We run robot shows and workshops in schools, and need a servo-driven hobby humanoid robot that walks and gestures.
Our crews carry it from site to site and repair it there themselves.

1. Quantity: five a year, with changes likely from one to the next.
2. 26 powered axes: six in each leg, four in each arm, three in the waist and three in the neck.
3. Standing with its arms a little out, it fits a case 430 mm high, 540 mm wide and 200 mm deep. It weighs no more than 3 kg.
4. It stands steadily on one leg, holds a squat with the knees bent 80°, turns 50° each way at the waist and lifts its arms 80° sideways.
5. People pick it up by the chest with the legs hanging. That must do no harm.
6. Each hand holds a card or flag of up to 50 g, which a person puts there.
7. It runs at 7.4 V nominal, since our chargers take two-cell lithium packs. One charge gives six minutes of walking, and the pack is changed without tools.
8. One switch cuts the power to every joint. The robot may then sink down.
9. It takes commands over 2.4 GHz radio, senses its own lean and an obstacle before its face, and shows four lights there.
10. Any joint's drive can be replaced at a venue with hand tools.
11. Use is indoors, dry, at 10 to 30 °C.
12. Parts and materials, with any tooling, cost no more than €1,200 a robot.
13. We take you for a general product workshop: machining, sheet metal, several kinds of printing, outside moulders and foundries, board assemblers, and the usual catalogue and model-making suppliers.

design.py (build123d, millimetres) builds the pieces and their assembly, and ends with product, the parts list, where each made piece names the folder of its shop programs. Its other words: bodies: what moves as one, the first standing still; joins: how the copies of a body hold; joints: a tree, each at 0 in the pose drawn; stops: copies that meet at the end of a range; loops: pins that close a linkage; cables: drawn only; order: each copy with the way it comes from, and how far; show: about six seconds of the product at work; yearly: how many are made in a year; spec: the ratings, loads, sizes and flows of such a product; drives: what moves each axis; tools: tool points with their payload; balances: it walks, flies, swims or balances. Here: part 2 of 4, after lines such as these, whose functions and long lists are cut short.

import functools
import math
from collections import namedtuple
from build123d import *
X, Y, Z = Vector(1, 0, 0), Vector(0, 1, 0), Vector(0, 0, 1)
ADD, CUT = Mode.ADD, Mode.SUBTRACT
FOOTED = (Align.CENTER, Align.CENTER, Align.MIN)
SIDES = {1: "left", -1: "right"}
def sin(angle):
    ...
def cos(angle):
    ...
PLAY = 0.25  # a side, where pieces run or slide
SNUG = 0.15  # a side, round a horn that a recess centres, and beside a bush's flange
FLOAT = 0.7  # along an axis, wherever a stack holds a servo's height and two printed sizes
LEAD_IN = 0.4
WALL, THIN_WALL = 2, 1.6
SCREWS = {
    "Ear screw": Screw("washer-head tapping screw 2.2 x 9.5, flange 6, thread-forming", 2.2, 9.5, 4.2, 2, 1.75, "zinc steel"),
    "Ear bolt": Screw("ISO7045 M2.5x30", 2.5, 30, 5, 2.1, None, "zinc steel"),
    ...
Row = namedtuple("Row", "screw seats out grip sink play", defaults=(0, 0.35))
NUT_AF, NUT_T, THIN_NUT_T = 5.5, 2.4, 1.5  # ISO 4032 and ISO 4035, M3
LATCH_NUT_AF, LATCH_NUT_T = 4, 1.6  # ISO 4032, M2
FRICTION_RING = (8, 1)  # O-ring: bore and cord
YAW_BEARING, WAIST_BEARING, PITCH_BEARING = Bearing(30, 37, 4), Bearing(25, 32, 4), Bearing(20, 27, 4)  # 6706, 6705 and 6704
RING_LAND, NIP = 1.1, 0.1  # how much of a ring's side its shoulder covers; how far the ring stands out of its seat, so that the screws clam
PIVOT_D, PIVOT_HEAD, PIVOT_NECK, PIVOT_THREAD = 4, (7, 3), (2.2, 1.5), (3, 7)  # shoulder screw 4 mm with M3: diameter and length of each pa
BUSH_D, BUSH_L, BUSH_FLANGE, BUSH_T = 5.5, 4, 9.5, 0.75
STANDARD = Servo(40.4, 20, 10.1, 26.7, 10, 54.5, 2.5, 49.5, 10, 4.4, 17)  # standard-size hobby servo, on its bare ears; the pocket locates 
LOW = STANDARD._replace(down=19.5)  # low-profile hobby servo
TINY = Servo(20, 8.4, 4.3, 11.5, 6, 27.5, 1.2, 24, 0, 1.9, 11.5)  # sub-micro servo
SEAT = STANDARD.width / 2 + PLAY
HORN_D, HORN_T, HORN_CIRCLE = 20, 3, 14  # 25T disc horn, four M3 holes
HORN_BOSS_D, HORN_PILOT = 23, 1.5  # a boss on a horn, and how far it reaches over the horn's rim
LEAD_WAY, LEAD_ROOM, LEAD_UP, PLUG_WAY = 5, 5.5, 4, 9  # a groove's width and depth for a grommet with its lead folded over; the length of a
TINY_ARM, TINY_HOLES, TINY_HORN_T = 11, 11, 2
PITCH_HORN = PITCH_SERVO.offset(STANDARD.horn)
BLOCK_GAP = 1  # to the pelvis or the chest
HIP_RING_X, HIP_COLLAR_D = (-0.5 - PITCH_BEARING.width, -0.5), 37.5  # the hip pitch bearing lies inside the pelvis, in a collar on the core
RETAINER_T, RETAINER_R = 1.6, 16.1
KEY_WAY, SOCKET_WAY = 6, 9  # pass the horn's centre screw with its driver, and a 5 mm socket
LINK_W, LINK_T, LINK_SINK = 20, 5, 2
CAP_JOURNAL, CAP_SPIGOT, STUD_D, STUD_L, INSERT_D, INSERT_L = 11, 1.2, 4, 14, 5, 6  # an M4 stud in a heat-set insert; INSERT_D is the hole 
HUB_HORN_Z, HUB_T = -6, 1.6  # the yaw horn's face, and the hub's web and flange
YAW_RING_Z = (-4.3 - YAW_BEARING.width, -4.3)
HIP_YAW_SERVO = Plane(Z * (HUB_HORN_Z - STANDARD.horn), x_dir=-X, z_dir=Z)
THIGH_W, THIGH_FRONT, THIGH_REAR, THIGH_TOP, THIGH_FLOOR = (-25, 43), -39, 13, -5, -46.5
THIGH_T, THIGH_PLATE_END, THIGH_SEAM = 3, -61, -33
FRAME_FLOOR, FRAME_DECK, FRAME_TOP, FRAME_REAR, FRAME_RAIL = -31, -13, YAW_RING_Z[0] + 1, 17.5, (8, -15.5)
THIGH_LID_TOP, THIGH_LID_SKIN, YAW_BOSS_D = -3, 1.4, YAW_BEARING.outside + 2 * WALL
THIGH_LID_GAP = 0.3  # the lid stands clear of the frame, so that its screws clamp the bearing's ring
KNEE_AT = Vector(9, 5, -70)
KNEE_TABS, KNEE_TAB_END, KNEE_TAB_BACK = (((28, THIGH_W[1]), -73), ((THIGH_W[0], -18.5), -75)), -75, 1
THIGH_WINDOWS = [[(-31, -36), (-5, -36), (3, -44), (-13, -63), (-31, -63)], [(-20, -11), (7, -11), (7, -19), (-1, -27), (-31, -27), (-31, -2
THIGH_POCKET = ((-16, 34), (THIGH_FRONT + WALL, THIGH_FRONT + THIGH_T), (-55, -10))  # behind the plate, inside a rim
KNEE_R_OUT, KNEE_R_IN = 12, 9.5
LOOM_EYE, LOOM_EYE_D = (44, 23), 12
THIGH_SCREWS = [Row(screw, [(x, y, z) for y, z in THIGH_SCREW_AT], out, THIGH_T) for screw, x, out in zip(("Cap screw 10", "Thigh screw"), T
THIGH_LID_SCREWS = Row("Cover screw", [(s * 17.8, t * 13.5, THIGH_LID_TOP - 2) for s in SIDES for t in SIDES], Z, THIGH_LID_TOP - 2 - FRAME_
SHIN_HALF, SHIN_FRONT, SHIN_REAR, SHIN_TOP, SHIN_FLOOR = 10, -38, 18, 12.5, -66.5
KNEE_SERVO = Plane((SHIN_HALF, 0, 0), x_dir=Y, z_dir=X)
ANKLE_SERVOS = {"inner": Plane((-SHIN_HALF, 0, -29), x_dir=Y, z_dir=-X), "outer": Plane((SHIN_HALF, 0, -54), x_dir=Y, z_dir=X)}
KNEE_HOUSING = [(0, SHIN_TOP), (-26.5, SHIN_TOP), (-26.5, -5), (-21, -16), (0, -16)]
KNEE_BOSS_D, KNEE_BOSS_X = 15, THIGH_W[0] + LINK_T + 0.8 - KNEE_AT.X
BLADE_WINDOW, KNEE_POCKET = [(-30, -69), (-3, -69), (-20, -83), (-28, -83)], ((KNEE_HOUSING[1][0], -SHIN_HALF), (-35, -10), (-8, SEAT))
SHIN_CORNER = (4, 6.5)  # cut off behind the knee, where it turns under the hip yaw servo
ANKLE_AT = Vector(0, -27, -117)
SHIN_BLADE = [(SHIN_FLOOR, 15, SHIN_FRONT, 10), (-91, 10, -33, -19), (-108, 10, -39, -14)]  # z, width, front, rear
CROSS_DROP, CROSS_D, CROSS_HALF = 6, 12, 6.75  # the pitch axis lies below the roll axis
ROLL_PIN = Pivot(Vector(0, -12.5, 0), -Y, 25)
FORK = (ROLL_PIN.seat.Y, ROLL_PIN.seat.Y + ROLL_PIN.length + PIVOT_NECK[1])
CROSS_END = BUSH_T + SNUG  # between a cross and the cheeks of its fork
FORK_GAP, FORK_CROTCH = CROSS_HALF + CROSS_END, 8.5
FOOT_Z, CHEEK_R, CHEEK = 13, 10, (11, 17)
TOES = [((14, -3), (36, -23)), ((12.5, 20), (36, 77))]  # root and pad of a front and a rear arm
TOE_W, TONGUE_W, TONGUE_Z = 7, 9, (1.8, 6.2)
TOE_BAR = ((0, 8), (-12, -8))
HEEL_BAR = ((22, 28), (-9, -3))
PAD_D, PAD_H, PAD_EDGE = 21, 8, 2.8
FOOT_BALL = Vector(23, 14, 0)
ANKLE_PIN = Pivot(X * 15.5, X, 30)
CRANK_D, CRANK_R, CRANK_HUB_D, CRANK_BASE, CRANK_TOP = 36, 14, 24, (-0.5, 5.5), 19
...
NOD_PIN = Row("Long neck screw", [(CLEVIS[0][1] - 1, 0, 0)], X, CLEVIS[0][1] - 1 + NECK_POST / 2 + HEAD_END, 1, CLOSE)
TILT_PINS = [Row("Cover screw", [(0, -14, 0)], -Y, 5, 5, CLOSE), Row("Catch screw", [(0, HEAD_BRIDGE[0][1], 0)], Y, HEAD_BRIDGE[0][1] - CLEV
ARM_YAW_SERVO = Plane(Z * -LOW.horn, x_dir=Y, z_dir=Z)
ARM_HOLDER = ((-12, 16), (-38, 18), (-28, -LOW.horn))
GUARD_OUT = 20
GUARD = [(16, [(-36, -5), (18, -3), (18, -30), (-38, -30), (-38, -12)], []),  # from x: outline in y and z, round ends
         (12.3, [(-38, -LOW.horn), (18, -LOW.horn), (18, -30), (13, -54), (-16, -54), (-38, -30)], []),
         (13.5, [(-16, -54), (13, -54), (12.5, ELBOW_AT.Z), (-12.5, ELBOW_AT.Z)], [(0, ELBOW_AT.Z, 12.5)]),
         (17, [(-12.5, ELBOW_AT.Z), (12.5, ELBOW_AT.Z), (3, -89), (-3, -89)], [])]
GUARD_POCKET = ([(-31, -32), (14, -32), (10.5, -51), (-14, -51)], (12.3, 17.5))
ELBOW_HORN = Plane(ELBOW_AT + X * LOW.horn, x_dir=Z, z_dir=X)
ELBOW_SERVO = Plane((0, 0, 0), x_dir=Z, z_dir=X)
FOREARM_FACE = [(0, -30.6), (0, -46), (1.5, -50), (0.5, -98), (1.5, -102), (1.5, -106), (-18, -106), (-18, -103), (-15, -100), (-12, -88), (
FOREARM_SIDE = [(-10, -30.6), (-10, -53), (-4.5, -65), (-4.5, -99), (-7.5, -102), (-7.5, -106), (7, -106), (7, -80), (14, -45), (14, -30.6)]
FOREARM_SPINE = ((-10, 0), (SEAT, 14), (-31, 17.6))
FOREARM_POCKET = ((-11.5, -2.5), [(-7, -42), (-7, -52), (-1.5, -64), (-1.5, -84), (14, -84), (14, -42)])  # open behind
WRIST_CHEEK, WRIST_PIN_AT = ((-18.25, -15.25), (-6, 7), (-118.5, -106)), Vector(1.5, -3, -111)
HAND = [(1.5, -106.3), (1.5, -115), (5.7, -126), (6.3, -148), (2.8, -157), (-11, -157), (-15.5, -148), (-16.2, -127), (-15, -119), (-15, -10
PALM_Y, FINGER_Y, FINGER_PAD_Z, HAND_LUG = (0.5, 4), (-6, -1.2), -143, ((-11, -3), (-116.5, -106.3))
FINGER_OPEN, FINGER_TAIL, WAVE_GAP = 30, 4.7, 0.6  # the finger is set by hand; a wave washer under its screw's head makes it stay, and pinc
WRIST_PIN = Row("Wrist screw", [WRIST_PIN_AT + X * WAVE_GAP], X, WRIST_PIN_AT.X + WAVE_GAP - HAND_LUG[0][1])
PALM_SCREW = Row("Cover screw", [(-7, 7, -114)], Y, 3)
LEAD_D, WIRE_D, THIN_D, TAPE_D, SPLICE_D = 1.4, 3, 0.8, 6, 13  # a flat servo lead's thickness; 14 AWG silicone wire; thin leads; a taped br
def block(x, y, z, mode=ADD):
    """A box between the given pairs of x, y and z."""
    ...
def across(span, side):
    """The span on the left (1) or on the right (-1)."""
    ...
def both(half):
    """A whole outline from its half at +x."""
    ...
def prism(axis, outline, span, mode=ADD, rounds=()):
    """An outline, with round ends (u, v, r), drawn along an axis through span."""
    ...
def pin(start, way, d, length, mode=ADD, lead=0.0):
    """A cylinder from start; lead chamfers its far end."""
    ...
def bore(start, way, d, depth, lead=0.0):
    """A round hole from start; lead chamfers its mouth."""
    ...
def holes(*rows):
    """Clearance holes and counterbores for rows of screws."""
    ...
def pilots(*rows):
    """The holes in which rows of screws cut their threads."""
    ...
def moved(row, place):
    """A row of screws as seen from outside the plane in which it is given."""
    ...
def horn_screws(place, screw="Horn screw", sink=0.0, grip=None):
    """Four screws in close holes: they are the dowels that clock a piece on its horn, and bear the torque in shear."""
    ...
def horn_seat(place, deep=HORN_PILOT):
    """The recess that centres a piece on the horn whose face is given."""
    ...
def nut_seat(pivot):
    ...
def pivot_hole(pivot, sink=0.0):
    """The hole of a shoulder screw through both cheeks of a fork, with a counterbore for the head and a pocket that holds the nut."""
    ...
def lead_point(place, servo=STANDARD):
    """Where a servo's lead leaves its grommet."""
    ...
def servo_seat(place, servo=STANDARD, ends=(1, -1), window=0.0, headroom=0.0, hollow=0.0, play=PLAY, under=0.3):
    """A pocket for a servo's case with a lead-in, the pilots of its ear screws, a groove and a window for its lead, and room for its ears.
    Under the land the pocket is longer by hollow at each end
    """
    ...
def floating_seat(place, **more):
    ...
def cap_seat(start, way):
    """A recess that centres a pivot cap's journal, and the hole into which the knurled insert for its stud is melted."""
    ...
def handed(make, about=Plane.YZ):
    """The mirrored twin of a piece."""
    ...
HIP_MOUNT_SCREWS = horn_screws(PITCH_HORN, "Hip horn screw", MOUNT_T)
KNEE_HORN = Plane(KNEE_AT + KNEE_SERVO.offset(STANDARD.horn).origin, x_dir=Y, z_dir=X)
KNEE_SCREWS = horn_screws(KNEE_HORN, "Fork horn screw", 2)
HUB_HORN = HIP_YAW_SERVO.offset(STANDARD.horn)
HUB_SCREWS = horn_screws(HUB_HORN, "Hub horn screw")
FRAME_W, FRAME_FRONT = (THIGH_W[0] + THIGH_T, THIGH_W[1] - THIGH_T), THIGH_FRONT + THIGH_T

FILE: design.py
@functools.cache
def make_thigh_frame_left():
    """Holds the hip yaw bearing, and guides the floating servo under it, between the cheeks of the thigh cover."""
    (inner, outer), (rail, rail_floor), wall = FRAME_W, FRAME_RAIL, SEAT + WALL
    eye_z = (FRAME_DECK, FRAME_TOP)
    with BuildPart() as frame:
        relief = [(inner, FRAME_FRONT + 5), (inner + LEAD_IN, FRAME_FRONT), (outer - LEAD_IN, FRAME_FRONT), (outer, FRAME_FRONT + 5)]  # clear of the cover's stiff corners; behind them its cheeks spring
        prism("z", [*relief, (outer, FRAME_REAR), (inner, FRAME_REAR)], (FRAME_FLOOR, FRAME_TOP))
        chamfer(frame.faces().sort_by(Axis.Z)[0].edges(), LEAD_IN)
        block((inner + rail, outer - rail), (FRAME_FRONT, -FRAME_REAR), (FRAME_FLOOR, FRAME_TOP), CUT)  # only a rail each side, and a deck under the bearing
        prism("x", [(FRAME_FRONT, FRAME_FLOOR), (-wall, FRAME_FLOOR), (-wall - 8, rail_floor), (FRAME_FRONT, rail_floor)], FRAME_W, CUT)
        for side in SIDES:
            block((inner + rail, outer - rail), across((wall, FRAME_REAR), side), (FRAME_FLOOR, FRAME_DECK), CUT)
        pin(Z * FRAME_DECK, Z, YAW_BOSS_D, FRAME_TOP - FRAME_DECK)
        for x, y, _ in THIGH_LID_SCREWS.seats:
            pin((x, y, FRAME_TOP), -Z, 5.5, SCREWS[THIGH_LID_SCREWS.screw].length)
        prism("z", [(outer - 12, FRAME_REAR), (outer, FRAME_REAR), LOOM_EYE, (LOOM_EYE[0] - 8, LOOM_EYE[1] + 1)], eye_z, rounds=[(*LOOM_EYE, LOOM_EYE_D / 2 + WALL)])
        bore((*LOOM_EYE, FRAME_DECK), Z, LOOM_EYE_D, FRAME_TOP - FRAME_DECK)
        floating_seat(HIP_YAW_SERVO, headroom=STANDARD.horn)
        bore(Z * FRAME_TOP, -Z, YAW_BEARING.outside, FRAME_TOP - YAW_RING_Z[0], LEAD_IN)
        bore(Z * FRAME_TOP, -Z, YAW_BEARING.outside - 2 * RING_LAND, FRAME_TOP - YAW_RING_Z[0] + HUB_T + FLOAT)
        pilots(*THIGH_SCREWS, THIGH_LID_SCREWS)
    return frame.part


def make_thigh_frame_right():
    return handed(make_thigh_frame_left)


@functools.cache
def make_thigh_lid_left():
    """The thigh's black top; its lip clamps the yaw bearing's outer ring onto the frame."""
    inner, outer = FRAME_W[0] + PLAY, FRAME_W[1] - PLAY
    front, bolt_x, under = FRAME_FRONT + PLAY, THIGH_LID_SCREWS.seats[0][0], THIGH_LID_TOP - THIGH_LID_SKIN
    low = FRAME_TOP + THIGH_LID_GAP
    with BuildPart() as lid:
        prism("z", [(inner, front), (outer, front), (outer, THIGH_REAR - 2), (bolt_x + 4, FRAME_REAR), (inner + 1, FRAME_REAR), (inner, FRAME_REAR - 2)], (low, THIGH_LID_TOP))
        prism("x", [(front, THIGH_TOP), (front + 6, THIGH_LID_TOP), (front, THIGH_LID_TOP)], FRAME_W, CUT)
        pin(Z * low, Z, YAW_BOSS_D, THIGH_LID_TOP - low, lead=1)
        prism("z", [(inner + WALL, front + 6), (outer - WALL, front + 6), (outer - WALL, SEAT), (bolt_x + 4, SEAT), (bolt_x + 4, -YAW_BOSS_D / 2), (inner + WALL, -YAW_BOSS_D / 2)], (low, under), CUT)
        bore(Z * low, Z, YAW_BEARING.outside, YAW_RING_Z[1] - low, LEAD_IN)
        bore(Z * low, Z, YAW_BEARING.outside - 2 * RING_LAND, THIGH_LID_TOP - low)
        holes(THIGH_LID_SCREWS)
    return lid.part


def make_thigh_lid_right():
    return handed(make_thigh_lid_left)


def hub(bearing, ring, horn, web, spigot=None):
    """Sits on a horn, inside the bearing that stands at the height ring, with a flange under its inner ring."""
    low, face = ring - HUB_T, horn.origin.Z
    with BuildPart() as part:
        pin(Z * low, Z, bearing.bore, face + web - low, lead=LEAD_IN)
        pin(Z * low, Z, bearing.bore + 2 * RING_LAND, HUB_T)
        if spigot:
            pin(Z * (face + web), Z, *spigot, lead=LEAD_IN)
        horn_seat(horn, face - low)
        holes(horn_screws(horn, grip=web))
    return part.part


def make_yaw_hub():
    """The hub of the hip yaw bearing"""
    return hub(YAW_BEARING, YAW_RING_Z[0], HUB_HORN, HUB_T)


def make_yaw_collar():
    """Lies on the bearing's inner ring, and offers the roll link a boss like a horn"""
    with BuildPart() as collar:
        pin(Z * YAW_RING_Z[1], Z, YAW_BEARING.bore + 2 * RING_LAND, -YAW_RING_Z[1] - HORN_PILOT - SNUG, lead=1)
        pin(Z * YAW_RING_Z[1], Z, HORN_D, -YAW_RING_Z[1], lead=LEAD_IN)
        holes(HUB_SCREWS)
    return collar.part


@functools.cache
def make_thigh_cover_left():
    """The thigh's front plate; its cheeks are the knee's fork."""
    inner, outer = THIGH_W
    knee, horn = (KNEE_AT.Y, KNEE_AT.Z), KNEE_HORN.origin.X
    with BuildPart() as cover:
        prism("x", [(THIGH_FRONT, THIGH_TOP), (THIGH_REAR, THIGH_TOP), (THIGH_REAR, -16), (FRAME_REAR + 0.5, -22), (FRAME_REAR + 0.5, -29), (THIGH_REAR, -35), (THIGH_REAR, THIGH_FLOOR), (THIGH_FRONT, THIGH_FLOOR)], THIGH_W)
        block(THIGH_W, (THIGH_FRONT, FRAME_FRONT), (THIGH_PLATE_END, THIGH_FLOOR))
        for (span, end), cheek, r in zip(KNEE_TABS, ((horn, outer), (inner, inner + LINK_T)), (KNEE_R_OUT, KNEE_R_IN)):
            prism("x", [(THIGH_FRONT, THIGH_FLOOR), (THIGH_REAR, THIGH_FLOOR), (knee[0] + r, knee[1]), (knee[0], knee[1] - 5), (THIGH_FRONT, KNEE_TAB_END)], cheek, rounds=[(*knee, r)])
            block(span, (THIGH_FRONT, THIGH_FRONT + 6), (end, THIGH_FLOOR))
        block(FRAME_W, (FRAME_FRONT, FRAME_REAR + 1), (THIGH_FLOOR, THIGH_TOP), CUT)
        block(*THIGH_POCKET, CUT)
        block((horn - HORN_PILOT, horn), (knee[0] - 10, knee[0] + 10), (knee[1] + 5, knee[1] + 13))  # a saddle on the knee horn
        horn_seat(KNEE_HORN)
        for x, way in ((inner, 1), (outer, -1)):
            block((x, x + way * (THIGH_T + 1.5)), (-THIGH_REAR, THIGH_REAR), (FRAME_FLOOR - WALL, FRAME_FLOOR))  # the frame's ledge
            for window in THIGH_WINDOWS:
                prism("x", window, (x, x + way * 8), CUT)
            prism("z", [(x, THIGH_FRONT), (x + way, THIGH_FRONT), (x, THIGH_FRONT + 1)], (THIGH_PLATE_END, THIGH_TOP), CUT)  # the plate's upright edges are broken
        block(THIGH_W, (THIGH_FRONT, THIGH_FRONT + KNEE_TAB_BACK), (KNEE_TAB_END, THIGH_PLATE_END), CUT)  # the tabs stand back from the plate
        prism("x", [(THIGH_FRONT, THIGH_SEAM - 0.4), (THIGH_FRONT + 0.4, THIGH_SEAM), (THIGH_FRONT, THIGH_SEAM + 0.4)], THIGH_W, CUT)
        bore((inner, *knee), X, CAP_JOURNAL + 2 * PLAY, LINK_T, LEAD_IN)
        holes(KNEE_SCREWS, *THIGH_SCREWS)
    return cover.part


def make_thigh_cover_right():
    return handed(make_thigh_cover_left)


SHIN_PIN = ROLL_PIN._replace(seat=ANKLE_AT + ROLL_PIN.seat)


@functools.cache
def make_shin_left():
    """Three servos one above the other, and a blade that ends in the ankle's fork."""
    _, width, _, _ = SHIN_BLADE[-1]
    with BuildPart() as shin:
        for z, wide, front, rear in SHIN_BLADE:
            with BuildSketch(Plane.XY.offset(z)):
                with Locations((0, (front + rear) / 2)):
                    Rectangle(wide, rear - front)
        loft(ruled=True)
        prism("y", both([(SHIN_HALF, SHIN_TOP), (SHIN_HALF, SHIN_FLOOR + 1.5), (SHIN_BLADE[0][1] / 2, SHIN_FLOOR)]), (SHIN_FRONT, SHIN_REAR))
        prism("x", [(SHIN_REAR - SHIN_CORNER[0], SHIN_TOP), (SHIN_REAR, SHIN_TOP - SHIN_CORNER[1]), (SHIN_REAR, SHIN_TOP)], (-SHIN_HALF, SHIN_HALF), CUT)
        prism("y", KNEE_HOUSING, (SHIN_FRONT, SEAT + WALL))
        pin((-SHIN_HALF, 0, 0), -X, KNEE_BOSS_D, -KNEE_BOSS_X - SHIN_HALF, lead=LEAD_IN)
        prism("y", both([(width / 2, SHIN_BLADE[-1][0]), (CROSS_D / 2, ANKLE_AT.Z)]), (ANKLE_AT.Y + FORK[0], ANKLE_AT.Y + FORK[1]), rounds=[(0, ANKLE_AT.Z, CROSS_D / 2)])
        block((-CROSS_D, CROSS_D), (ANKLE_AT.Y - FORK_GAP, ANKLE_AT.Y + FORK_GAP), (ANKLE_AT.Z - CROSS_D, ANKLE_AT.Z + FORK_CROTCH), CUT)
        servo_seat(KNEE_SERVO, window=SHIN_REAR)
        for place in ANKLE_SERVOS.values():
            servo_seat(place, hollow=5.5)
        cap_seat(X * KNEE_BOSS_X, X)
        bore((0, SHIN_FRONT, -7), Y, 2.5, 4)
        prism("x", BLADE_WINDOW, (-SHIN_HALF, SHIN_HALF), CUT)
        block(*KNEE_POCKET, CUT)
        pivot_hole(SHIN_PIN)
    return shin.part


def make_shin_right():
    return handed(make_shin_left)


def bush_seats(cheek):
    """Where a cross's four bushes bear on it, between cheeks that stand so far from its middle."""
    return [Plane(at, z_dir=way * side) for side in SIDES for at, way in ((Y * side * CROSS_HALF, Y), (X * side * (cheek - CROSS_END) - Z * CROSS_DROP, X))]


def cross(cheek, flange):
    """A hub on the roll pin over a trunnion on the pitch pin; each turns on two bushes."""
    trunnion = cheek - CROSS_END
    with BuildPart() as part:
        prism("y", both([(CROSS_D / 2, 0), (CROSS_D / 2, -CROSS_DROP - CROSS_D / 2)]), (-CROSS_HALF, CROSS_HALF), rounds=[(0, 0, CROSS_D / 2)])
        chamfer(part.faces().sort_by(Axis.Z)[0].edges().filter_by(Axis.X), 3)
        for side in SIDES:
            pin((0, 0, -CROSS_DROP), X * side, CROSS_D, trunnion, lead=LEAD_IN)
            if flange:
                pin((side * (trunnion - 3), 0, -CROSS_DROP), X * side, flange, 3, lead=LEAD_IN)
        bore((0, -CROSS_HALF, 0), Y, PIVOT_D + FLOAT, 2 * CROSS_HALF)
        bore((trunnion, 0, -CROSS_DROP), -X, PIVOT_D + FLOAT, 2 * trunnion)
        for seat in bush_seats(cheek):
            bore(seat.origin, -seat.z_dir, BUSH_D, BUSH_L - BUSH_T + PLAY, LEAD_IN)
    return part.part


def make_ankle_cross():
    return cross(CHEEK[0], 2 * CROSS_HALF)


def make_waist_cross():
    return cross(UPRIGHT[0], 0)


def toe_plane(side, root, tip):
    """At a pad's centre on the floor, x pointing away from the ankle."""
    return Plane((side * tip[0], tip[1], -FOOT_Z), x_dir=(side * (tip[0] - root[0]), tip[1] - root[1], 0), z_dir=Z)


FOOT_BALL_SCREWS = {s: Row("Cap screw 16", [(s * (FOOT_BALL.X + BALL_W / 2), FOOT_BALL.Y, FOOT_BALL.Z)], X * s, BALL_W) for s in SIDES}


def make_foot():
    """Two cheeks on the pitch pin, two bars between them, and four arms in an X."""
    low, high = TONGUE_Z
    with BuildPart() as foot:
        for side in SIDES:
            prism("x", [(0, 7), (FOOT_BALL.Y + 4, 5), (HEEL_BAR[0][0], 3), (HEEL_BAR[0][1], HEEL_BAR[1][1]), (HEEL_BAR[0][1], HEEL_BAR[1][0]), (0, HEEL_BAR[1][0])], across(CHEEK, side), rounds=[(0, 0, CHEEK_R)])
            with Locations(Plane((side * CHEEK[1], FOOT_BALL.Y, FOOT_BALL.Z), z_dir=X * side)):
                Cone(4.5, 2.5, FOOT_BALL.X - BALL_W / 2 - CHEEK[1], align=FOOTED)
            for root, tip in TOES:
                place, reach, rim = toe_plane(side, root, tip), math.dist(root, tip), PAD_D / 2 + 0.5
                with BuildSketch(Plane(place.origin, place.x_dir, -place.y_dir)):
                    Polygon((-reach, FOOT_Z + HEEL_BAR[1][0]), (-rim, low), (0, low), (0, high), (-rim, high), (-rim, PAD_H), (-(reach + rim) / 2, FOOT_Z + 1), (-reach, FOOT_Z + 3), align=None)
                extrude(amount=TOE_W / 2, both=True)
                with BuildSketch(place.offset(low)):
                    with Locations((-rim / 2, 0)):
                        SlotCenterToCenter(rim, TONGUE_W)
                extrude(amount=high - low)
                with BuildSketch(place.offset(low)):
                    RegularPolygon((NUT_AF + 0.3) / 2, 6, major_radius=False)
                extrude(amount=NUT_T, mode=CUT)
                bore(place.origin, Z, 3.4, PAD_H)
        block((-CHEEK[0], CHEEK[0]), (-2 * CHEEK_R, HEEL_BAR[0][1]), (-FOOT_Z, CHEEK_R), CUT)
        for side in SIDES:
            pin((side * CHEEK[0], FOOT_BALL.Y, FOOT_BALL.Z), -X * side, 7, 1.2)  # thread for the rod end's screw
        block((-CHEEK[0], CHEEK[0]), *HEEL_BAR)
        block((-CHEEK[1], CHEEK[1]), *TOE_BAR)
        pin(nut_seat(ANKLE_PIN), -X, 10, NUT_T)  # round the nut
        pivot_hole(ANKLE_PIN, 9)
        pilots(*FOOT_BALL_SCREWS.values())
    return foot.part


def make_foot_pad():
    """A puck that slides over the tip of an arm."""
    r, half = PAD_D / 2, TONGUE_W / 2 + PLAY
    with BuildPart() as pad:
        Cylinder(r, PAD_H, align=FOOTED)
        fillet(pad.edges().filter_by(GeomType.CIRCLE).sort_by(Axis.Z)[-1], PAD_EDGE)
        chamfer(pad.edges().filter_by(GeomType.CIRCLE).sort_by(Axis.Z)[0], 1.2)
        prism("z", [(0, -half), (0, half), (-r, half), (-r, -half)], (TONGUE_Z[0] - PLAY, TONGUE_Z[1]), CUT, [(0, 0, half)])
        bore((0, 0, 0), Z, 3.4, PAD_H)
    return pad.part


# ================================================================ cranks of the ankles and the waist
CRANK_SCREWS = horn_screws(Plane.XY, sink=CRANK_BASE[1] - CRANK_GRIP, grip=CRANK_GRIP)


def sector(angles, inside, outside, span, mode):
    """A part of a ring, such as the bridge that joins a crank's base and lid."""
    start, end = angles
    with BuildSketch(Plane.XY.offset(span[0])) as ring:
        Circle(outside)
        Circle(inside, mode=CUT)
        Polygon((0, 0), *[(CRANK_D * cos(a), CRANK_D * sin(a)) for a in (start, (start + end) / 2, end)], align=None, mode=Mode.INTERSECT)
    extrude(ring.sketch, amount=span[1] - span[0], mode=mode)


@functools.cache
def make_crank_base_a():
    r, (back, face) = CRANK_D / 2, CRANK_BASE
    with BuildPart() as base:
        pin((0, 0, face), -Z, CRANK_D, face - back, lead=LEAD_IN)
        pin((0, 0, back), -Z, CRANK_HUB_D, 2)
        horn_seat(Plane.XY, 2 - back)
        sector(BRIDGE, BRIDGE_R, r, (face, CRANK_LID + BRIDGE_KEY), ADD)
        prism("x", [*CRANK_RELIEF, (-r, face)], (-r, r), CUT)
        pin((CRANK_R, 0, 0), Z, CRANK_SEAT_D, face)
        bore((0, 0, 0), Z, 4, face)
        holes(CRANK_SCREWS)
        pilots(CRANK_PIN, LID_SCREWS)
    return base.part


def make_crank_base_b():
    return handed(make_crank_base_a, Plane.XZ)


@functools.cache
def make_crank_lid_a():
    r = CRANK_D / 2
    with BuildPart() as lid:
        pin((0, 0, CRANK_LID), Z, CRANK_D, CRANK_TOP - CRANK_LID, lead=1.5)
        sector((BRIDGE[0] - 1, BRIDGE[1] + 1), BRIDGE_R - PLAY, r + 1, (CRANK_LID, CRANK_LID + BRIDGE_KEY), CUT)
        sector(*LID_POCKET, (CRANK_LID, CRANK_TOP - WALL), CUT)
        prism("x", [(RELIEF_FROM, CRANK_LID), (-r, CRANK_LID + LID_RELIEF), (-r, CRANK_LID)], (-r, r), CUT)
        with BuildSketch(Plane.XY.offset(CRANK_LID)):
            RegularPolygon(4.4, 3, rotation=90 - CRANK_SET["waist"])
        extrude(amount=CRANK_TOP - CRANK_LID, mode=CUT)
        with BuildSketch(Plane.XY.offset(CRANK_TOP)):  # two notches in the rim
            with PolarLocations(r - 1, 2, 180, 180):
                SlotOverall(9, 3)
        extrude(amount=-2.5, mode=CUT)
        with BuildSketch(Plane.XY.offset(CRANK_TOP)):  # a groove inside the rim
            Circle(r - 2.8)
            Circle(r - 3.9, mode=CUT)
        extrude(amount=-0.6, mode=CUT)
        holes(CRANK_PIN, LID_SCREWS)
    return lid.part


def make_crank_lid_b():
    return handed(make_crank_lid_a, Plane.XZ)


# ================================================================ pelvis
def collar_room(start, way):
    """Where the collar of a hip's core turns in the pelvis"""
    bore(start, way, HIP_COLLAR_D + 4 * PLAY, COLLAR_ROOM)


def mount_plan(face, rear_play=0.0):
    """A hip mount seen from above, its outer face at x = face."""
    (front, rear), back = MOUNT_DEPTH, face - MOUNT_T
    rear += rear_play
    return [(face, front), (face, rear), (back + MOUNT_LEDGE, rear), (back, rear - MOUNT_LEDGE), (back, front + MOUNT_LEDGE), (back + MOUNT_LEDGE, front)]

def make_pelvis_frame():
    """An arch over the waist yaw servo, with the waist's bearing in its roof; the hip mounts plug into its sides."""
    roof, top = PELVIS_ROOF
    with BuildPart() as frame:
        block((-PELVIS_HALF, PELVIS_HALF), PELVIS_DEPTH, (PELVIS_BOTTOM, top))
        chamfer(frame.faces().sort_by(Axis.Z)[-1].edges(), 0.8)
        block((-PELVIS_IN, PELVIS_IN), PELVIS_DEPTH, (PELVIS_BOTTOM, roof), CUT)
        block(*DECK)
        for side in SIDES:
            prism("z", [(side * x, y) for x, y in mount_plan(PELVIS_HALF, PLAY)], (-MOUNT_HALF - PLAY, MOUNT_HALF + PLAY), CUT)  # the front screws seat the mount
            prism("y", [(side * x, z) for x, z in PELVIS_PAD], (PELVIS_DEPTH[0] - PELVIS_PAD_T, PELVIS_DEPTH[0]))
            collar_room(X * side * PELVIS_HALF, -X * side)
        prism("z", both([(x + PLAY, y + math.copysign(PLAY, y)) for x, y in DECK_LID]), PELVIS_ROOF, CUT)
        bore(Z * roof, -Z, WAIST_BEARING.outside, roof - WAIST_RING_Z[0], LEAD_IN)
        bore(Z * roof, -Z, WAIST_BEARING.outside - 2 * RING_LAND, roof - MOUNT_HALF)
        holes(*PELVIS_SCREWS, POD_SCREWS, REAR_BOX_SCREWS)
        pilots(DECK_SCREWS)
    return frame.part


def make_deck_lid():
    """Clamps the outer ring of the waist's bearing into the frame, and so carries the legs when the robot is lifted by its chest"""
    low, top = PELVIS_ROOF[0] + NIP, PELVIS_ROOF[1]
    with BuildPart() as lid:
        prism("z", both(DECK_LID), (low, top))
        bore(Z * low, Z, WAIST_BEARING.outside, WAIST_RING_Z[1] - low, LEAD_IN)
        bore(Z * low, Z, WAIST_BEARING.outside - 2 * RING_LAND, top - low)
        holes(DECK_SCREWS)
    return lid.part


def make_waist_hub():
    """The hub of the waist's bearing; the horn screws draw the waist base down on its end, and its spigot centres the base"""
    return hub(WAIST_BEARING, WAIST_RING_Z[0], WAIST_HORN, WAIST_HUB_T, (WAIST_PILOT_D - 2 * SNUG, WAIST_PILOT_H))


def make_hip_mount():
    """A plug with a spigot for the hip pitch bearing; turned over, it serves the other side."""
    with BuildPart() as mount:
        prism("z", mount_plan(-BLOCK_GAP), (-MOUNT_HALF, MOUNT_HALF))
        collar_room(X * -BLOCK_GAP, -X)
        pin(X * HIP_RING_X[0], -X, PITCH_BEARING.bore + 2 * RING_LAND, RETAINER_T + 2 * PLAY)
        pin(X * HIP_RING_X[0], X, PITCH_BEARING.bore, PITCH_BEARING.width - NIP, lead=LEAD_IN)
        bore((0, 0, 0), -X, KEY_WAY, BLOCK_GAP + MOUNT_T)
        holes(HIP_MOUNT_SCREWS)
        for end, way in zip(MOUNT_DEPTH, (Y, -Y)):  # the pilots of the pelvis's screws run out into the collar's room
            for up in SIDES:
                bore((PELVIS_SCREW_X - HIP_X, end, up * PELVIS_SCREW_Z), way, SCREWS[POD_SCREWS.screw].pilot, abs(end) - PITCH_BEARING.outside / 2 - WALL)
    return mount.part


def make_pod():
    """Guides the floating waist yaw servo, over the battery's bay."""
    with BuildPart() as pod:
        prism("x", POD_SIDE, (-POD_HALF, POD_HALF), rounds=[(POD_HINGE.Y, POD_HINGE.Z, POD_HINGE_R + 0.4)])
        block((-PELVIS_HALF, PELVIS_HALF), (PELVIS_DEPTH[1], POD_REAR), POD_FLANGE_Z)
        block((-POD_IN, POD_IN), (-75, BAY_END), BAY_Z, CUT)
        block((-POD_IN, POD_IN), (-75, POD_HINGE.Y), (-70, POD_MOUTH), CUT)  # the hatch's place
        block((-POD_IN, POD_IN), (POD_HINGE.Y, POD_HINGE.Y + POD_HINGE_R + 1), (-70, BAY_Z[0]), CUT)
        block((-BAY_SLOT / 2, BAY_SLOT / 2), (POD_HINGE.Y, BAY_END), (-70, BAY_Z[0]), CUT)  # the pack's leads hang through here, and slide out with it
        for span in POD_FLOOR_POCKETS:
            block((-POD_IN, POD_IN), span, (-70, BAY_Z[0] - 2.5), CUT)
        block((-POD_IN, POD_IN), (BAY_END + WALL, POD_REAR), (BAY_Z[0] - 5, BAY_Z[1] - 3), CUT)  # lightening pocket
        for side in SIDES:
            prism("z", [(side * POD_IN, -68.5), (side * (POD_IN + 0.8), -70), (side * POD_IN, -70)], (-52, BAY_Z[1]), CUT)  # lead-in
        for room in POD_ROOMS:
            prism("x", room, (-POD_IN, POD_IN), CUT)
        prism("x", [(POD_HINGE.Y, BAY_Z[1] + 1.5), (POD_HINGE.Y + 4, BAY_Z[1]), (POD_HINGE.Y, BAY_Z[1])], (-POD_IN, POD_IN), CUT)
        floating_seat(WAIST_YAW_SERVO, window=POD_REAR, headroom=FLOAT)
        prism("x", POD_VENT, (-POD_HALF, POD_HALF), CUT)
        brow = POD_SIDE[1:4]
        prism("x", [*brow, *((y + POD_PANEL, z - POD_PANEL) for y, z in brow[::-1])], (-POD_IN, POD_IN), CUT)  # the brow lies sunk between the cheeks
        block((-5.5, 5.5), (-70, -64), (POD_MOUTH, -8))  # pad for the catch
        block(POD_PLATE[0], (POD_PLATE[1][0] - PLAY, POD_PLATE[1][1] + PLAY), (POD_PLATE[2][0], POD_PLATE[2][1] + PLAY), CUT)
        holes(POD_SCREWS, REAR_BOX_SCREWS, *POD_HINGE_SCREWS)
        pilots(POD_CATCH_SCREWS, POD_PLATE_SCREWS)
    return pod.part


def make_pod_plate():
    """Carries the foam strip that holds the pack against the bay's other wall."""
    with BuildPart() as plate:
        block(*POD_PLATE)
        holes(POD_PLATE_SCREWS)
    return plate.part


def latch_seat(place):
    """A boss that centres the O-ring, the hole of the latch's screw, a pocket into which its nut drops from above, and a slot that passes the catch."""
    pin(place.origin, place.z_dir, FRICTION_RING[0], LATCH_GAP - PLAY)
    half = LATCH_NUT_AF / 2 + 0.1
    holes(moved(LATCH_SCREW._replace(grip=SCREWS[LATCH_SCREW.screw].length + 1, sink=0), place))
    with BuildSketch(place.offset(-LATCH_NUT_DEEP)) as pocket:
        Polygon(*[(0, -half / cos(30)), *both([(half, -half / cos(30) / 2), (half, CATCH_TIP)])], align=None)
    extrude(pocket.sketch, amount=-LATCH_NUT_T - 0.4, mode=CUT)
    with BuildSketch(place) as slot:
        Polygon(*both([(CATCH_HALF + 0.4, CATCH_TIP - 0.6), (CATCH_HALF + 3.4, LATCH_D / 2 + 3)]), align=None)
    extrude(slot.sketch, amount=2 * HATCH_T, both=True, mode=CUT)


def make_pod_hatch():
    half = POD_IN - PLAY
    with BuildPart() as hatch:
        prism("x", POD_HATCH_SIDE, (-half, half), rounds=[(POD_HINGE.Y, POD_HINGE.Z, POD_HINGE_R)])
        with Locations(POD_LATCH):
            Cylinder(LATCH_D / 2 + 1.5, 4, align=FOOTED, mode=CUT)
            block((-half, half), (-6.5, LATCH_D), (0, 4), CUT)
        latch_seat(POD_LATCH)
        block(POD_HATCH_SLOT[0], (-69, POD_HINGE.Y - POD_HINGE_R + 0.8), POD_HATCH_SLOT[1], CUT)
        pilots(*POD_HINGE_SCREWS)
    return hatch.part


def make_pod_catch():
    """Hangs over the latch's rim, and holds the hatch until the notch comes under it."""
    _, face, _ = POD_CATCH_SCREWS.seats[0]
    with BuildPart() as catch:
        prism("y", both([(5.5, -8), (5.5, POD_MOUTH), (3.5, POD_MOUTH - 1), (CATCH_HALF, POD_LATCH.origin.Z + CATCH_TIP)]), (face, face + POD_CATCH_SCREWS.grip))
        block((-CATCH_HALF, CATCH_HALF), (face, POD_LATCH.origin.Y - LATCH_GAP - LATCH_T - PLAY), (POD_LATCH.origin.Z + CATCH_TIP, POD_MOUTH - PLAY))
        holes(POD_CATCH_SCREWS)
    return catch.part


def make_latch():
    """A disc with a notch in its rim and a groove for a thumbnail."""
    r, (wide, deep), face = LATCH_D / 2, LATCH_NOTCH, LATCH_GAP + LATCH_T
    with BuildPart() as latch:
        pin((0, 0, LATCH_GAP), Z, LATCH_D, LATCH_T, lead=0.5)
        prism("z", [(r - deep, -wide / 2 + 0.5), (r, -wide / 2 - 1.2), (r, wide / 2 + 1.2), (r - deep, wide / 2 - 0.5)], (0, face), CUT)
        block((-0.6, 0.6), (-r + 1, -2.8), (face - 0.8, face), CUT)
        holes(LATCH_SCREW)
    return latch.part


def tray(outline, depth, cover_screws, board):
    """An open box with four bosses for a controller board on its floor, and a post behind each screw of its cover."""
    prism("y", outline, depth)
    with BuildSketch(Plane.XZ.offset(-depth[1])) as room:
        Polygon(*outline[::-1], align=None)
        offset(amount=-THIN_WALL, kind=Kind.INTERSECTION)
    extrude(room.sketch, amount=depth[1] - depth[0] - WALL, dir=-Y, mode=CUT)
    for x, _, z in cover_screws.seats:
        prism("z", [(x - 3, depth[1]), (x + 3, depth[1]), (x + 3, depth[1] - 10), (x, depth[1] - 14), (x - 3, depth[1] - 10)], (z - 2.7, z + 2.7))
    for x, v in BOARD_HOLES:
        pin(board.from_local_coords((x, v, 0)), -Y, 5.5, BOARD_STAND)
    pilots(cover_screws, moved(BOARD_SCREWS, board))


def port(at, out, width, rim, deep=WALL):
    """A port in a tray's wall, open to the rim: leads are laid in with their plugs on, and the cover shuts it."""
    with BuildSketch(Plane((at.X, (at.Y + rim) / 2, at.Z), Y, out)) as notch:
        SlotCenterToCenter(rim - at.Y, width)
    extrude(notch.sketch, amount=deep, both=True, mode=CUT)


def tray_cover(outline, y, cover_screws, board):
    """A plain cover, with a row of vents over the board."""
    prism("y", outline, (y, y + WALL))
    with Locations((0, y + WALL / 2, board.origin.Z + 6)):
        with GridLocations(5, 1, 5, 1):
            Box(2, WALL, 26, mode=CUT)
    holes(cover_screws)


def make_rear_box():
    """Houses the legs' board and the fuse"""
    front, rim = REAR_BOX_DEPTH
    with BuildPart() as box:
        tray(both(REAR_BOX), REAR_BOX_DEPTH, REAR_COVER_SCREWS, LEG_BOARD)
        for side in SIDES:
            port(flip(LEG_LOOM_PORT, side), X, LOOM_PORT, rim)
            port(flip(BOX_FLOOR_PORT, side), Z, TAPE_D + 1.5, rim, 5)  # the battery's leads
        port(BOX_ROOF_PORT, Z, WIRE_PORT + 1, rim)  # supply to the chest
        port(BOX_LINK_PORT, Z, LINK_PORT, rim)
        block((-POD_IN + WALL, POD_IN - WALL), (front, front + WALL), (BAY_Z[0], lead_point(WAIST_YAW_SERVO).Z + PLUG_WAY), CUT)  # a window, which the pod shuts but for the waist yaw servo's lead
        for seat in POD_SCREWS.seats:
            bore(seat, Y, SCREWS[POD_SCREWS.screw].head + 0.5, POD_SCREWS.sink + WALL)
        for seat in REAR_BOX_SCREWS.seats:  # room for head and key beside the wall
            bore(seat, Y, SCREWS[REAR_BOX_SCREWS.screw].head + 0.9, rim - front)
        holes(REAR_BOX_SCREWS)
    return box.part


def make_rear_cover():
    with BuildPart() as cover:
        tray_cover(both(REAR_BOX), REAR_BOX_DEPTH[1], REAR_COVER_SCREWS, LEG_BOARD)
        with Locations(SWITCH):
            Box(SWITCH_CUT[0] + 0.2, SWITCH_CUT[1], 3 * WALL, mode=CUT)
    return cover.part


def bare_board():
    with BuildPart() as board:
        with BuildSketch():
            Rectangle(*BOARD)
            with Locations(*BOARD_HOLES):
                Circle(BOARD_HOLE / 2, mode=CUT)
        extrude(amount=BOARD_T)
    return board.part


def make_controller_board():
    return bare_board()


def make_leg_board():
    return bare_board()


# ================================================================ waist and chest
BASE_HORN = Plane((0, 0, 0), WAIST_HORN.x_dir, Z)
BASE_SCREWS = horn_screws(BASE_HORN, "Long horn screw")
YOKE_BALL_SCREW = Row("Cap screw 16", [YOKE_BALL + FACING * BALL_W / 2], FACING, BALL_W)


def flipped(row):
    """The same row on the right side."""
    return row._replace(seats=[Vector(-x, y, z) for x, y, z in row.seats], out=Vector(-row.out.X, row.out.Y, row.out.Z))


def make_waist_base():
    """Stands on the inner ring of the waist's bearing and on its hub; its uprights carry the cross, and its yoke the lower ends of the waist rods."""
    seat = YOKE_BALL - FACING * BALL_W / 2
    corner, tip = (seat + WING * k for k in YOKE_WING)
    back = tip - FACING * YOKE_T
    with BuildPart() as base:
        ring = WAIST_RING_Z[1] - WAIST_HORN.origin.Z
        pin(Z * BASE_PLATE_Z[0], -Z, WAIST_BEARING.bore + 2 * RING_LAND, BASE_PLATE_Z[0] - ring)
        bore(Z * ring, Z, WAIST_PILOT_D, WAIST_PILOT_H + PLAY, LEAD_IN)
        prism("z", both(BASE_PLAN), BASE_PLATE_Z)
        prism("z", both([(corner.X, corner.Y), (tip.X, tip.Y), (back.X, back.Y), (corner.X - 2, corner.Y + YOKE_T)]), YOKE_Z)
        for side in SIDES:
            block(across(UPRIGHT_FOOT[0], side), *UPRIGHT_FOOT[1:])
            pin(flip(seat, side), flip(-FACING, side), 6.6, 10.5)  # thread for the rod end's screw
            prism("x", [(UPRIGHT_R, BASE_PLATE_Z[1]), (UPRIGHT_R, WAIST_PITCH_Z), (-UPRIGHT_R, YOKE_Z[1]), (corner.Y + 2, YOKE_Z[1]), (corner.Y + 2, YOKE_Z[0]), (UPRIGHT_FOOT[1][0], UPRIGHT_FOOT[2][1]),
                        (UPRIGHT_FOOT[1][0], BASE_PLATE_Z[1])], across(UPRIGHT, side), rounds=[(0, WAIST_PITCH_Z, UPRIGHT_R)])
            pin(flip(WAIST_PIN.seat, side), -X * side, PIVOT_HEAD[0] + 1, WAIST_PIN.seat.X - UPRIGHT[1])
        pivot_hole(WAIST_PIN)
        holes(BASE_SCREWS)
        pilots(YOKE_BALL_SCREW, flipped(YOKE_BALL_SCREW))
    return base.part


def make_chest_core():
    """The waist's post and fork, and in front of them a box for the neck yaw servo and the inertial module."""
    top, knuckle, brow = CORE_FACE[0][1], CHEST_KNUCKLES[0] - PLAY, CORE_FRONT - HATCH_T - CHEST_HATCH_RAISE
    with BuildPart() as core:
        prism("y", both([(POST_HALF, BEAM_Z[0]), (POST_HALF, FORK_CROTCH), (POST_R, 0)]), FORK, rounds=[(0, 0, POST_R)])
        block((-POST_HALF, POST_HALF), (-FORK_GAP, FORK_GAP), (-POST_R, FORK_CROTCH), CUT)
        block(*CORE_FLANGE)
        prism("y", both(CORE_FACE), (CORE_FRONT, BEAM_FRONT))
        prism("x", [(CORE_FRONT, top), (brow, top - 1), (brow, CHEST_HATCH_TOP + PLAY), (CORE_FRONT, CHEST_HATCH_TOP + PLAY)], (-CORE_FACE[0][0], CORE_FACE[0][0]))  # brow over the hatch
        front = CHEST_LATCH.origin.Y - LATCH_GAP - LATCH_T - PLAY  # the catch hangs over the latch's rim
        prism("y", both([(5, top + 0.3), (3.8, CHEST_HATCH_TOP + PLAY)]), (front - 1.6, CORE_FRONT + 1))
        prism("y", both([(3.8, CHEST_HATCH_TOP + PLAY), (CATCH_HALF, CHEST_LATCH.origin.Z + CATCH_TIP)]), (front - 1.6, front))
        prism("x", [(CHEST_HINGE.Y, CHEST_HINGE.Z), (CORE_FRONT, 18), (CORE_FRONT + 8, 18), (CORE_FRONT + 8, 15), (CHEST_HINGE.Y + 1, CHEST_HINGE.Z - 2.8)], (-knuckle, knuckle),
              rounds=[(CHEST_HINGE.Y, CHEST_HINGE.Z, CHEST_HINGE_R)])
        for side in SIDES:
            block(across(CORE_POCKET[0], side), *CORE_POCKET[1:], CUT)
            bore(CHEST_HINGE + X * side * knuckle, X * side, 2 * CHEST_HINGE_R + 1, 12)
        servo_seat(NECK_SERVO, TINY, headroom=TINY.horn)
        block((0, CORE_PORT.X + 2), (CORE_PORT.Y - 1.5, CORE_PORT.Y + 1.5), (CORE_FACE[2][1], top), CUT)  # the yaw servo drops in with its lead in this slot
        bore(flip(CORE_PORT, -1), -Z, 7, top - CORE_POCKET[2][1])  # passes the inertial module's plug
        bore(NECK_SERVO.origin + Z * (TINY.horn - TINY_HORN_T - 1), Z, TINY_HOLES + 5.5, 4)
        bore((0, CORE_FRONT, CHEST_LATCH.origin.Z), Y, 3, 0.8)  # room for the tip of the latch's screw
        pivot_hole(ROLL_PIN)
        holes(*CORE_SCREWS)
        pilots(*CHEST_HINGE_SCREWS)
    return core.part


def make_chest_hatch():
    half, (inner, outer) = CORE_FACE[0][0], CHEST_KNUCKLES
    with BuildPart() as hatch:
        prism("y", both([(half, CHEST_HATCH_TOP), CORE_FACE[1], (outer, CORE_FACE[2][1])]), (CHEST_LATCH.origin.Y - CHEST_HATCH_RAISE, CORE_FRONT))
        chamfer(hatch.faces().sort_by(Axis.Y)[0].edges(), 0.8)
        bore(CHEST_LATCH.origin, -Y, LATCH_D + 2, CHEST_HATCH_RAISE)  # the latch lies in a round recess
        pin(CHEST_HINGE - X * outer, X, 2 * CHEST_HINGE_R, 2 * outer)
        _, y, z = CHEST_HINGE
        heel = y + CORE_FACE[2][1] - z  # the open hatch's heels bear under the core
        prism("x", [(heel, z), (heel, z - 4.8), (heel - 1.6, z - 4.8), (y - 2.2, z - 2)], (-outer, outer))
        block((-inner, inner), (CORE_FRONT - 2 * HATCH_T, CORE_FRONT + HATCH_T), (0, CHEST_HINGE.Z + CHEST_HINGE_R + 1.7), CUT)
        latch_seat(CHEST_LATCH)
        holes(*CHEST_HINGE_SCREWS)
    return hatch.part


def make_chest_beam():
    """Spans the shoulders; the waist servos sit in its swept wings."""
    def on_face(x, proud=0):
        p = WAIST_SERVO.origin + FACING * proud
        return x, p.Y + (x - p.X) * sin(SWEEP) / cos(SWEEP)

    root = WAIST_SERVO.origin.X + (BEAM_FRONT - WAIST_SERVO.origin.Y) * cos(SWEEP) / sin(SWEEP)
    with BuildPart() as beam:
        prism("z", both([(root, BEAM_FRONT), on_face(BEAM_END), (BEAM_END, BEAM_REAR - 8), (BEAM_END - 14, BEAM_REAR)]), BEAM_Z)
        for side in SIDES:
            brow = [on_face(root + 1, -1), on_face(root + 3, BEAM_BROW[1]), on_face(BEAM_END, BEAM_BROW[1]), on_face(BEAM_END, -1)]
            prism("z", [(side * x, y) for x, y in brow], (BEAM_BROW[0], BEAM_Z[1]))
            for pocket, ceiling in BEAM_POCKETS:
                prism("z", [(side * x, y) for x, y in pocket], (BEAM_Z[0], ceiling), CUT)
            place = on_side(WAIST_SERVO, side)
            servo_seat(place, window=10, hollow=4.5)
            block(across((BEAM_ROOM[0][1], BEAM_ROOM[0][1] + 3), side), (BEAM_ROOM[1][0], 20), (BEAM_Z[0], WAIST_SERVO.origin.Z + SEAT), CUT)  # the servo's pocket opens into the room
            pilots(SHOULDER_SCREWS if side > 0 else flipped(SHOULDER_SCREWS))
        bore(NECK_SERVO.origin + Z * (TINY.horn - 0.5), Z, NECK_ROOM_D, BEAM_Z[1])
        block(*BEAM_ROOM, CUT)
        block((-BEAM_WAY, BEAM_WAY), (0, BEAM_ROOM[1][0]), (39, BEAM_ROOM[2][1]), CUT)
        pilots(*CORE_SCREWS, PACK_SCREWS)
    return beam.part


SHOULDER = Plane(SHOULDER_AT, x_dir=(cos(SHOULDER_TILT), 0, sin(SHOULDER_TILT)), z_dir=(-sin(SHOULDER_TILT), 0, cos(SHOULDER_TILT)))
SHOULDER_HORN_SCREWS = moved(horn_screws(PITCH_HORN, "Long horn screw", SHOULDER_MOUNT_T), SHOULDER)
SHOULDER_HORN = Plane(SHOULDER.from_local_coords(PITCH_HORN.origin), z_dir=-SHOULDER.x_dir)


@functools.cache
def make_shoulder_mount_left():
    """A bracket that hooks round the beam's end, with a boss for the shoulder pitch horn."""
    def face(z, depth):
        return SHOULDER_AT.X - (BLOCK_GAP + depth) / cos(SHOULDER_TILT) - (z - SHOULDER_AT.Z) * sin(SHOULDER_TILT) / cos(SHOULDER_TILT), z

    low, high = BEAM_Z
    top = high + SHOULDER_MOUNT_T
    with BuildPart() as mount:
        prism("y", [face(low - 3, 0), face(top - 1, 0), face(top, 1), face(top, SHOULDER_MOUNT_T), face(low - PLAY, SHOULDER_MOUNT_T), (BEAM_END - 3, low - PLAY), (BEAM_END - 3, low - 3)], SHOULDER_MOUNT_DEPTH)
        prism("z", [(min(x, face(top, 1)[0]), y) for x, y in SHOULDER_PLATE], (high, top))
        pin(SHOULDER.from_local_coords((-BLOCK_GAP, 0, 0)), SHOULDER.x_dir, HORN_BOSS_D, BLOCK_GAP + PITCH_HORN.origin.X + HORN_PILOT, lead=LEAD_IN)
        horn_seat(SHOULDER_HORN)
        split(bisect_by=Plane.YZ.offset(SHOULDER_TIP), keep=Keep.BOTTOM)
        holes(SHOULDER_HORN_SCREWS, SHOULDER_SCREWS)
    return mount.part


def make_shoulder_mount_right():
    return handed(make_shoulder_mount_left)


PACK = both([(PACK_HALF, PACK_Z[1]), (PACK_HALF, PACK_Z[0])])


def make_backpack():
    """The arms' board behind the beam, and its aerial in a box on top of it."""
    (left, right), (front, rear), (floor, rim) = TOP_BOX
    with BuildPart() as pack:
        tray(PACK, PACK_DEPTH, PACK_COVER_SCREWS, ARM_BOARD)
        block(*TOP_BOX)
        block(*PACK_TONGUE)
        block((left + THIN_WALL, right - THIN_WALL), (front + WALL, rear), (floor + WALL, rim), CUT)
        block((left + 2 * WALL, right - 2 * WALL), (AERIAL_SEAT.origin.Y + AERIAL[1] / 2 + WALL, rear), (floor, rim), CUT)  # behind the aerial the beam is its floor
        for side in SIDES:
            block(across(PACK_POST[0], side), (PACK_POST[1][0], rear), PACK_POST[2])
            block(across(PACK_POST[0], side), PACK_POST[1], (PACK_Z[1] - WALL, PACK_POST[2][1]))
            port(flip(ARM_LOOM_PORT, side), X, LOOM_PORT, PACK_DEPTH[1])
        block((-BEAM_WAY, BEAM_WAY), (rear, rear + WALL), BEAM_ROOM[2], CUT)  # leads from the beam
        block((-7, 7), (rear, rear + WALL), (floor + WALL, rim - 2), CUT)  # and from the aerial
        port(PACK_FLOOR_PORT, Z, WIRE_PORT, PACK_DEPTH[1])  # the head's sleeve
        port(PACK_LINK_PORT, Z, LINK_PORT, PACK_DEPTH[1])
        port(PACK_SIDE_PORT, X, WIRE_PORT, PACK_DEPTH[1])  # supply from the pelvis
        for at in PACK_ROOF_PORTS:
            port(at, Z, WIRE_PORT, PACK_DEPTH[1])  # a loop of the supply's leads, which is the slack for drawing their plug
        holes(PACK_SCREWS, *LID_LUG_SCREWS)
    return pack.part


def make_backpack_lid():
    """Located by a tongue in front, and screwed tight between the posts; slits let its lugs spring."""
    (left, right), (front, rear), (_, rim) = TOP_BOX
    with BuildPart() as lid:
        prism("z", both([(right, front - 1), (right, PACK_POST[1][0] - PLAY), (LID_LUG[1], PACK_POST[1][0] - PLAY), (LID_LUG[1], rear - PLAY)]), (rim, rim + LID_T))
        block((PACK_TONGUE[0][0] - PLAY, PACK_TONGUE[0][1] + PLAY), (front - 1, PACK_TONGUE[1][1] + PLAY), (rim, rim + LID_T), CUT)
        for side, row in zip(SIDES, LID_LUG_SCREWS):
            _, y, z = row.seats[0]
            pin((side * LID_LUG[0], y, z), X * side, 6.4, LID_LUG[1] - LID_LUG[0])
            block(across((LID_LUG[0] - 1, LID_LUG[0]), side), (rear - 24, rear), (rim, rim + LID_T), CUT)
        pilots(*LID_LUG_SCREWS)
    return lid.part


def make_backpack_cover():
    with BuildPart() as cover:
        tray_cover(PACK, PACK_DEPTH[1], PACK_COVER_SCREWS, ARM_BOARD)
    return cover.part


# ================================================================ neck and head
POST_HOLE = NOD_PIN._replace(seats=[HEAD_AT + X * NECK_POST / 2], grip=NECK_POST, sink=0)

def make_neck_frame():
    """Turns on the yaw horn; a wall for the two nodding servos, and a post for the head."""
    half = NECK_POST / 2
    with BuildPart() as frame:
        prism("z", both([(half + 1, HEAD_AT.Y - half), (half + 1, -8), (NECK_WALL[0][1], NECK_WALL[1][1])]), (0, NECK_BASE_T), rounds=[(0, 0, 9)])
        block(*NECK_WALL)
        block((-half, half), (HEAD_AT.Y, NECK_WALL[1][0]), (0, 10))  # rib between post and wall
        prism("x", [(HEAD_AT.Y - half, 0), (HEAD_AT.Y + half + 3, 0), (HEAD_AT.Y + half, 10), (HEAD_AT.Y + half, HEAD_AT.Z), (HEAD_AT.Y - half, HEAD_AT.Z)], (-half, half), rounds=[(HEAD_AT.Y, HEAD_AT.Z, half)])
        for place in NOD_SERVOS.values():
            servo_seat(place, TINY)
        low = NOD_SERVOS[1].origin.Z - TINY.short - 0.3
        block(NECK_WALL[0], (NOD_SERVOS[1].origin.Y, NOD_SERVOS[-1].origin.Y), (low, low + TINY.length + 0.6), CUT)
        holes(NECK_HORN_SCREWS, POST_HOLE)
    return frame.part


def make_neck_cross():
    """A closed eye round the post; the head rolls on a screw at each of its ends"""
    gap = NECK_POST / 2 + HEAD_END
    with BuildPart() as clevis:
        block(*CLEVIS)
        block((-gap, gap), (-CLEVIS_EYE, CLEVIS_EYE), CLEVIS[2], CUT)
        holes(NOD_PIN)
        pilots(NOD_PIN, *TILT_PINS)
    return clevis.part


HEAD_BALL_SCREWS = {s: Row("Long neck screw", [(s * (HEAD_BALL.X + SMALL_BALL_TIP), HEAD_BALL.Y, HEAD_BALL.Z)], X * s, SMALL_BALL_STEM + SMALL_BALL_TIP) for s in SIDES}


def make_head():
    """A prow with four lamps and a sensor, and two side plates that rise into ears."""
    inner = HEAD_HALF - HEAD_SIDE_T
    with BuildPart() as head:
        prism("z", both([(NOSE_HALF, NOSE_Y), (NOSE_HALF + 0.3, NOSE_Y + 1), (HEAD_HALF, CHEEK_Y - 1.5), (HEAD_HALF, CHEEK_Y), (inner, FACE_BACK + 0.5)]), HEAD_Z)
        block((-inner, inner), (FACE_BACK, CLEVIS[1][0] - HEAD_END), (-3.5, HEAD_Z[1]))
        block((-inner, inner), *HEAD_BRIDGE)
        for side in SIDES:
            prism("x", HEAD_SIDE, across((inner, HEAD_HALF), side))
            pin((side * inner, HEAD_BALL.Y, HEAD_BALL.Z), -X * side, 4.5, 1.5)  # thread for the ball's screw
            prism("z", [(side * 7.5, CLEVIS[1][0] - 1), (side * inner, CLEVIS[1][0] - 1), (side * inner, 2), (side * 9.5, 2)], (HEAD_Z[1] - 2, HEAD_Z[1]))
        for x, z in LAMPS:
            bore((x, NOSE_Y, z), Y, LAMP_D + 0.2, CHEEK_Y - NOSE_Y)
            bore((x, LAMP_Y - 1, z), Y, LAMP_D + 1.1, 4)
            with Locations(Plane((x, LAMP_Y - 2, z), z_dir=-Y)):
                Cone(LAMP_D / 2, 3, 4.5, align=FOOTED, mode=CUT)
        block((-3.6, 3.6), (NOSE_Y, CHEEK_Y + 1), (HEAD_Z[0], HEAD_Z[0] + 5), CUT)  # a notch for the leads at the lower end of the sensor's board
        holes(*TILT_PINS)
        bore((0, NOSE_Y, 0), Y, 6.5, 3)
        pilots(*HEAD_BALL_SCREWS.values())
    return head.part


# ================================================================ arm
ELBOW_SCREWS = horn_screws(ELBOW_HORN)


@functools.cache
def make_upper_arm_left():
    """A collar round the arm yaw servo, and the pointed guard that carries the elbow's horn."""
    with BuildPart() as arm:
        block(*ARM_HOLDER)
        chamfer(arm.edges().filter_by(Axis.Z).group_by(Axis.X)[0], 1.5)
        for inside, outline, rounds in GUARD:
            prism("x", outline, (inside, GUARD_OUT), rounds=rounds)
        prism("x", *GUARD_POCKET, CUT)
        horn_seat(ELBOW_HORN, 5)
        servo_seat(ARM_YAW_SERVO, LOW)
        holes(ELBOW_SCREWS)
    return arm.part


def make_upper_arm_right():
    return handed(make_upper_arm_left)


@functools.cache
def make_forearm_left():
    """Hangs on the elbow servo's ears, with a spine behind its case; it ends in the wrist's cheek and tongue."""
    span, _, (_, top) = FOREARM_SPINE
    with BuildPart() as forearm:
        prism("y", FOREARM_FACE, (-15, 15))
        prism("x", FOREARM_SIDE, (-20, 5), Mode.INTERSECT)
        prism("x", FOREARM_POCKET[1], FOREARM_POCKET[0], CUT)
        block(*FOREARM_SPINE)
        block(span, (-9, FOREARM_SPINE[1][1]), (LOW.short + 0.3, top))
        block(*WRIST_CHEEK)
        block((WRIST_CHEEK[0][0], -1), (PALM_Y[1], WRIST_CHEEK[1][1]), WRIST_CHEEK[2])
        servo_seat(ELBOW_SERVO, LOW)
        holes(PALM_SCREW)
    return forearm.part


def make_forearm_right():
    return handed(make_forearm_left)


@functools.cache
def make_palm_left():
    """The rear paddle, with the lug on which the finger turns."""
    span, (low, high) = HAND_LUG
    with BuildPart() as palm:
        prism("y", HAND, PALM_Y)
        prism("x", [(FINGER_Y[0], high), (FINGER_Y[0], low + 0.8), (FINGER_Y[0] + 0.8, low), (PALM_Y[0], low), (PALM_Y[0], high)], span)
        pilots(WRIST_PIN, PALM_SCREW)
    return palm.part


def make_palm_right():
    return handed(make_palm_left)


@functools.cache
def make_finger_left():
    """The front paddle, forked round the lug; shut, its tip lies on the palm, and open, the flats of its tails do."""
    (left, right), (low, high) = HAND_LUG
    _, y, z = WRIST_PIN_AT
    reach, tail = PALM_Y[0] - y, z + FINGER_TAIL

    def flat(height):
        return y + (reach - (height - z) * sin(FINGER_OPEN)) / cos(FINGER_OPEN), height

    with BuildPart() as finger:
        prism("y", HAND, (FINGER_Y[0], PALM_Y[0]))
        block((-20, 10), (FINGER_Y[1], PALM_Y[0]), (FINGER_PAD_Z, low - 1), CUT)
        block((-20, 10), (0, PALM_Y[0]), (low - 1, high), CUT)
        prism("x", [flat(z), flat(tail), (PALM_Y[0] + 1, tail), (PALM_Y[0] + 1, z)], (-20, 10), CUT)
        prism("x", [(FINGER_Y[0], tail - 1.2), (FINGER_Y[0] + 2, tail), (FINGER_Y[0], tail)], (-20, 10), CUT)  # the tails turn under the forearm
        block((left - PLAY, right + PLAY), (FINGER_Y[0], PALM_Y[0]), (low - 0.6, high), CUT)
        pin((right, y, z), X, 5, PLAY)  # the friction face
        holes(WRIST_PIN._replace(grip=WRIST_PIN.seats[0].X - WRIST_CHEEK[0][1], play=0.2))
    return finger.part


def make_finger_right():
    return handed(make_finger_left)
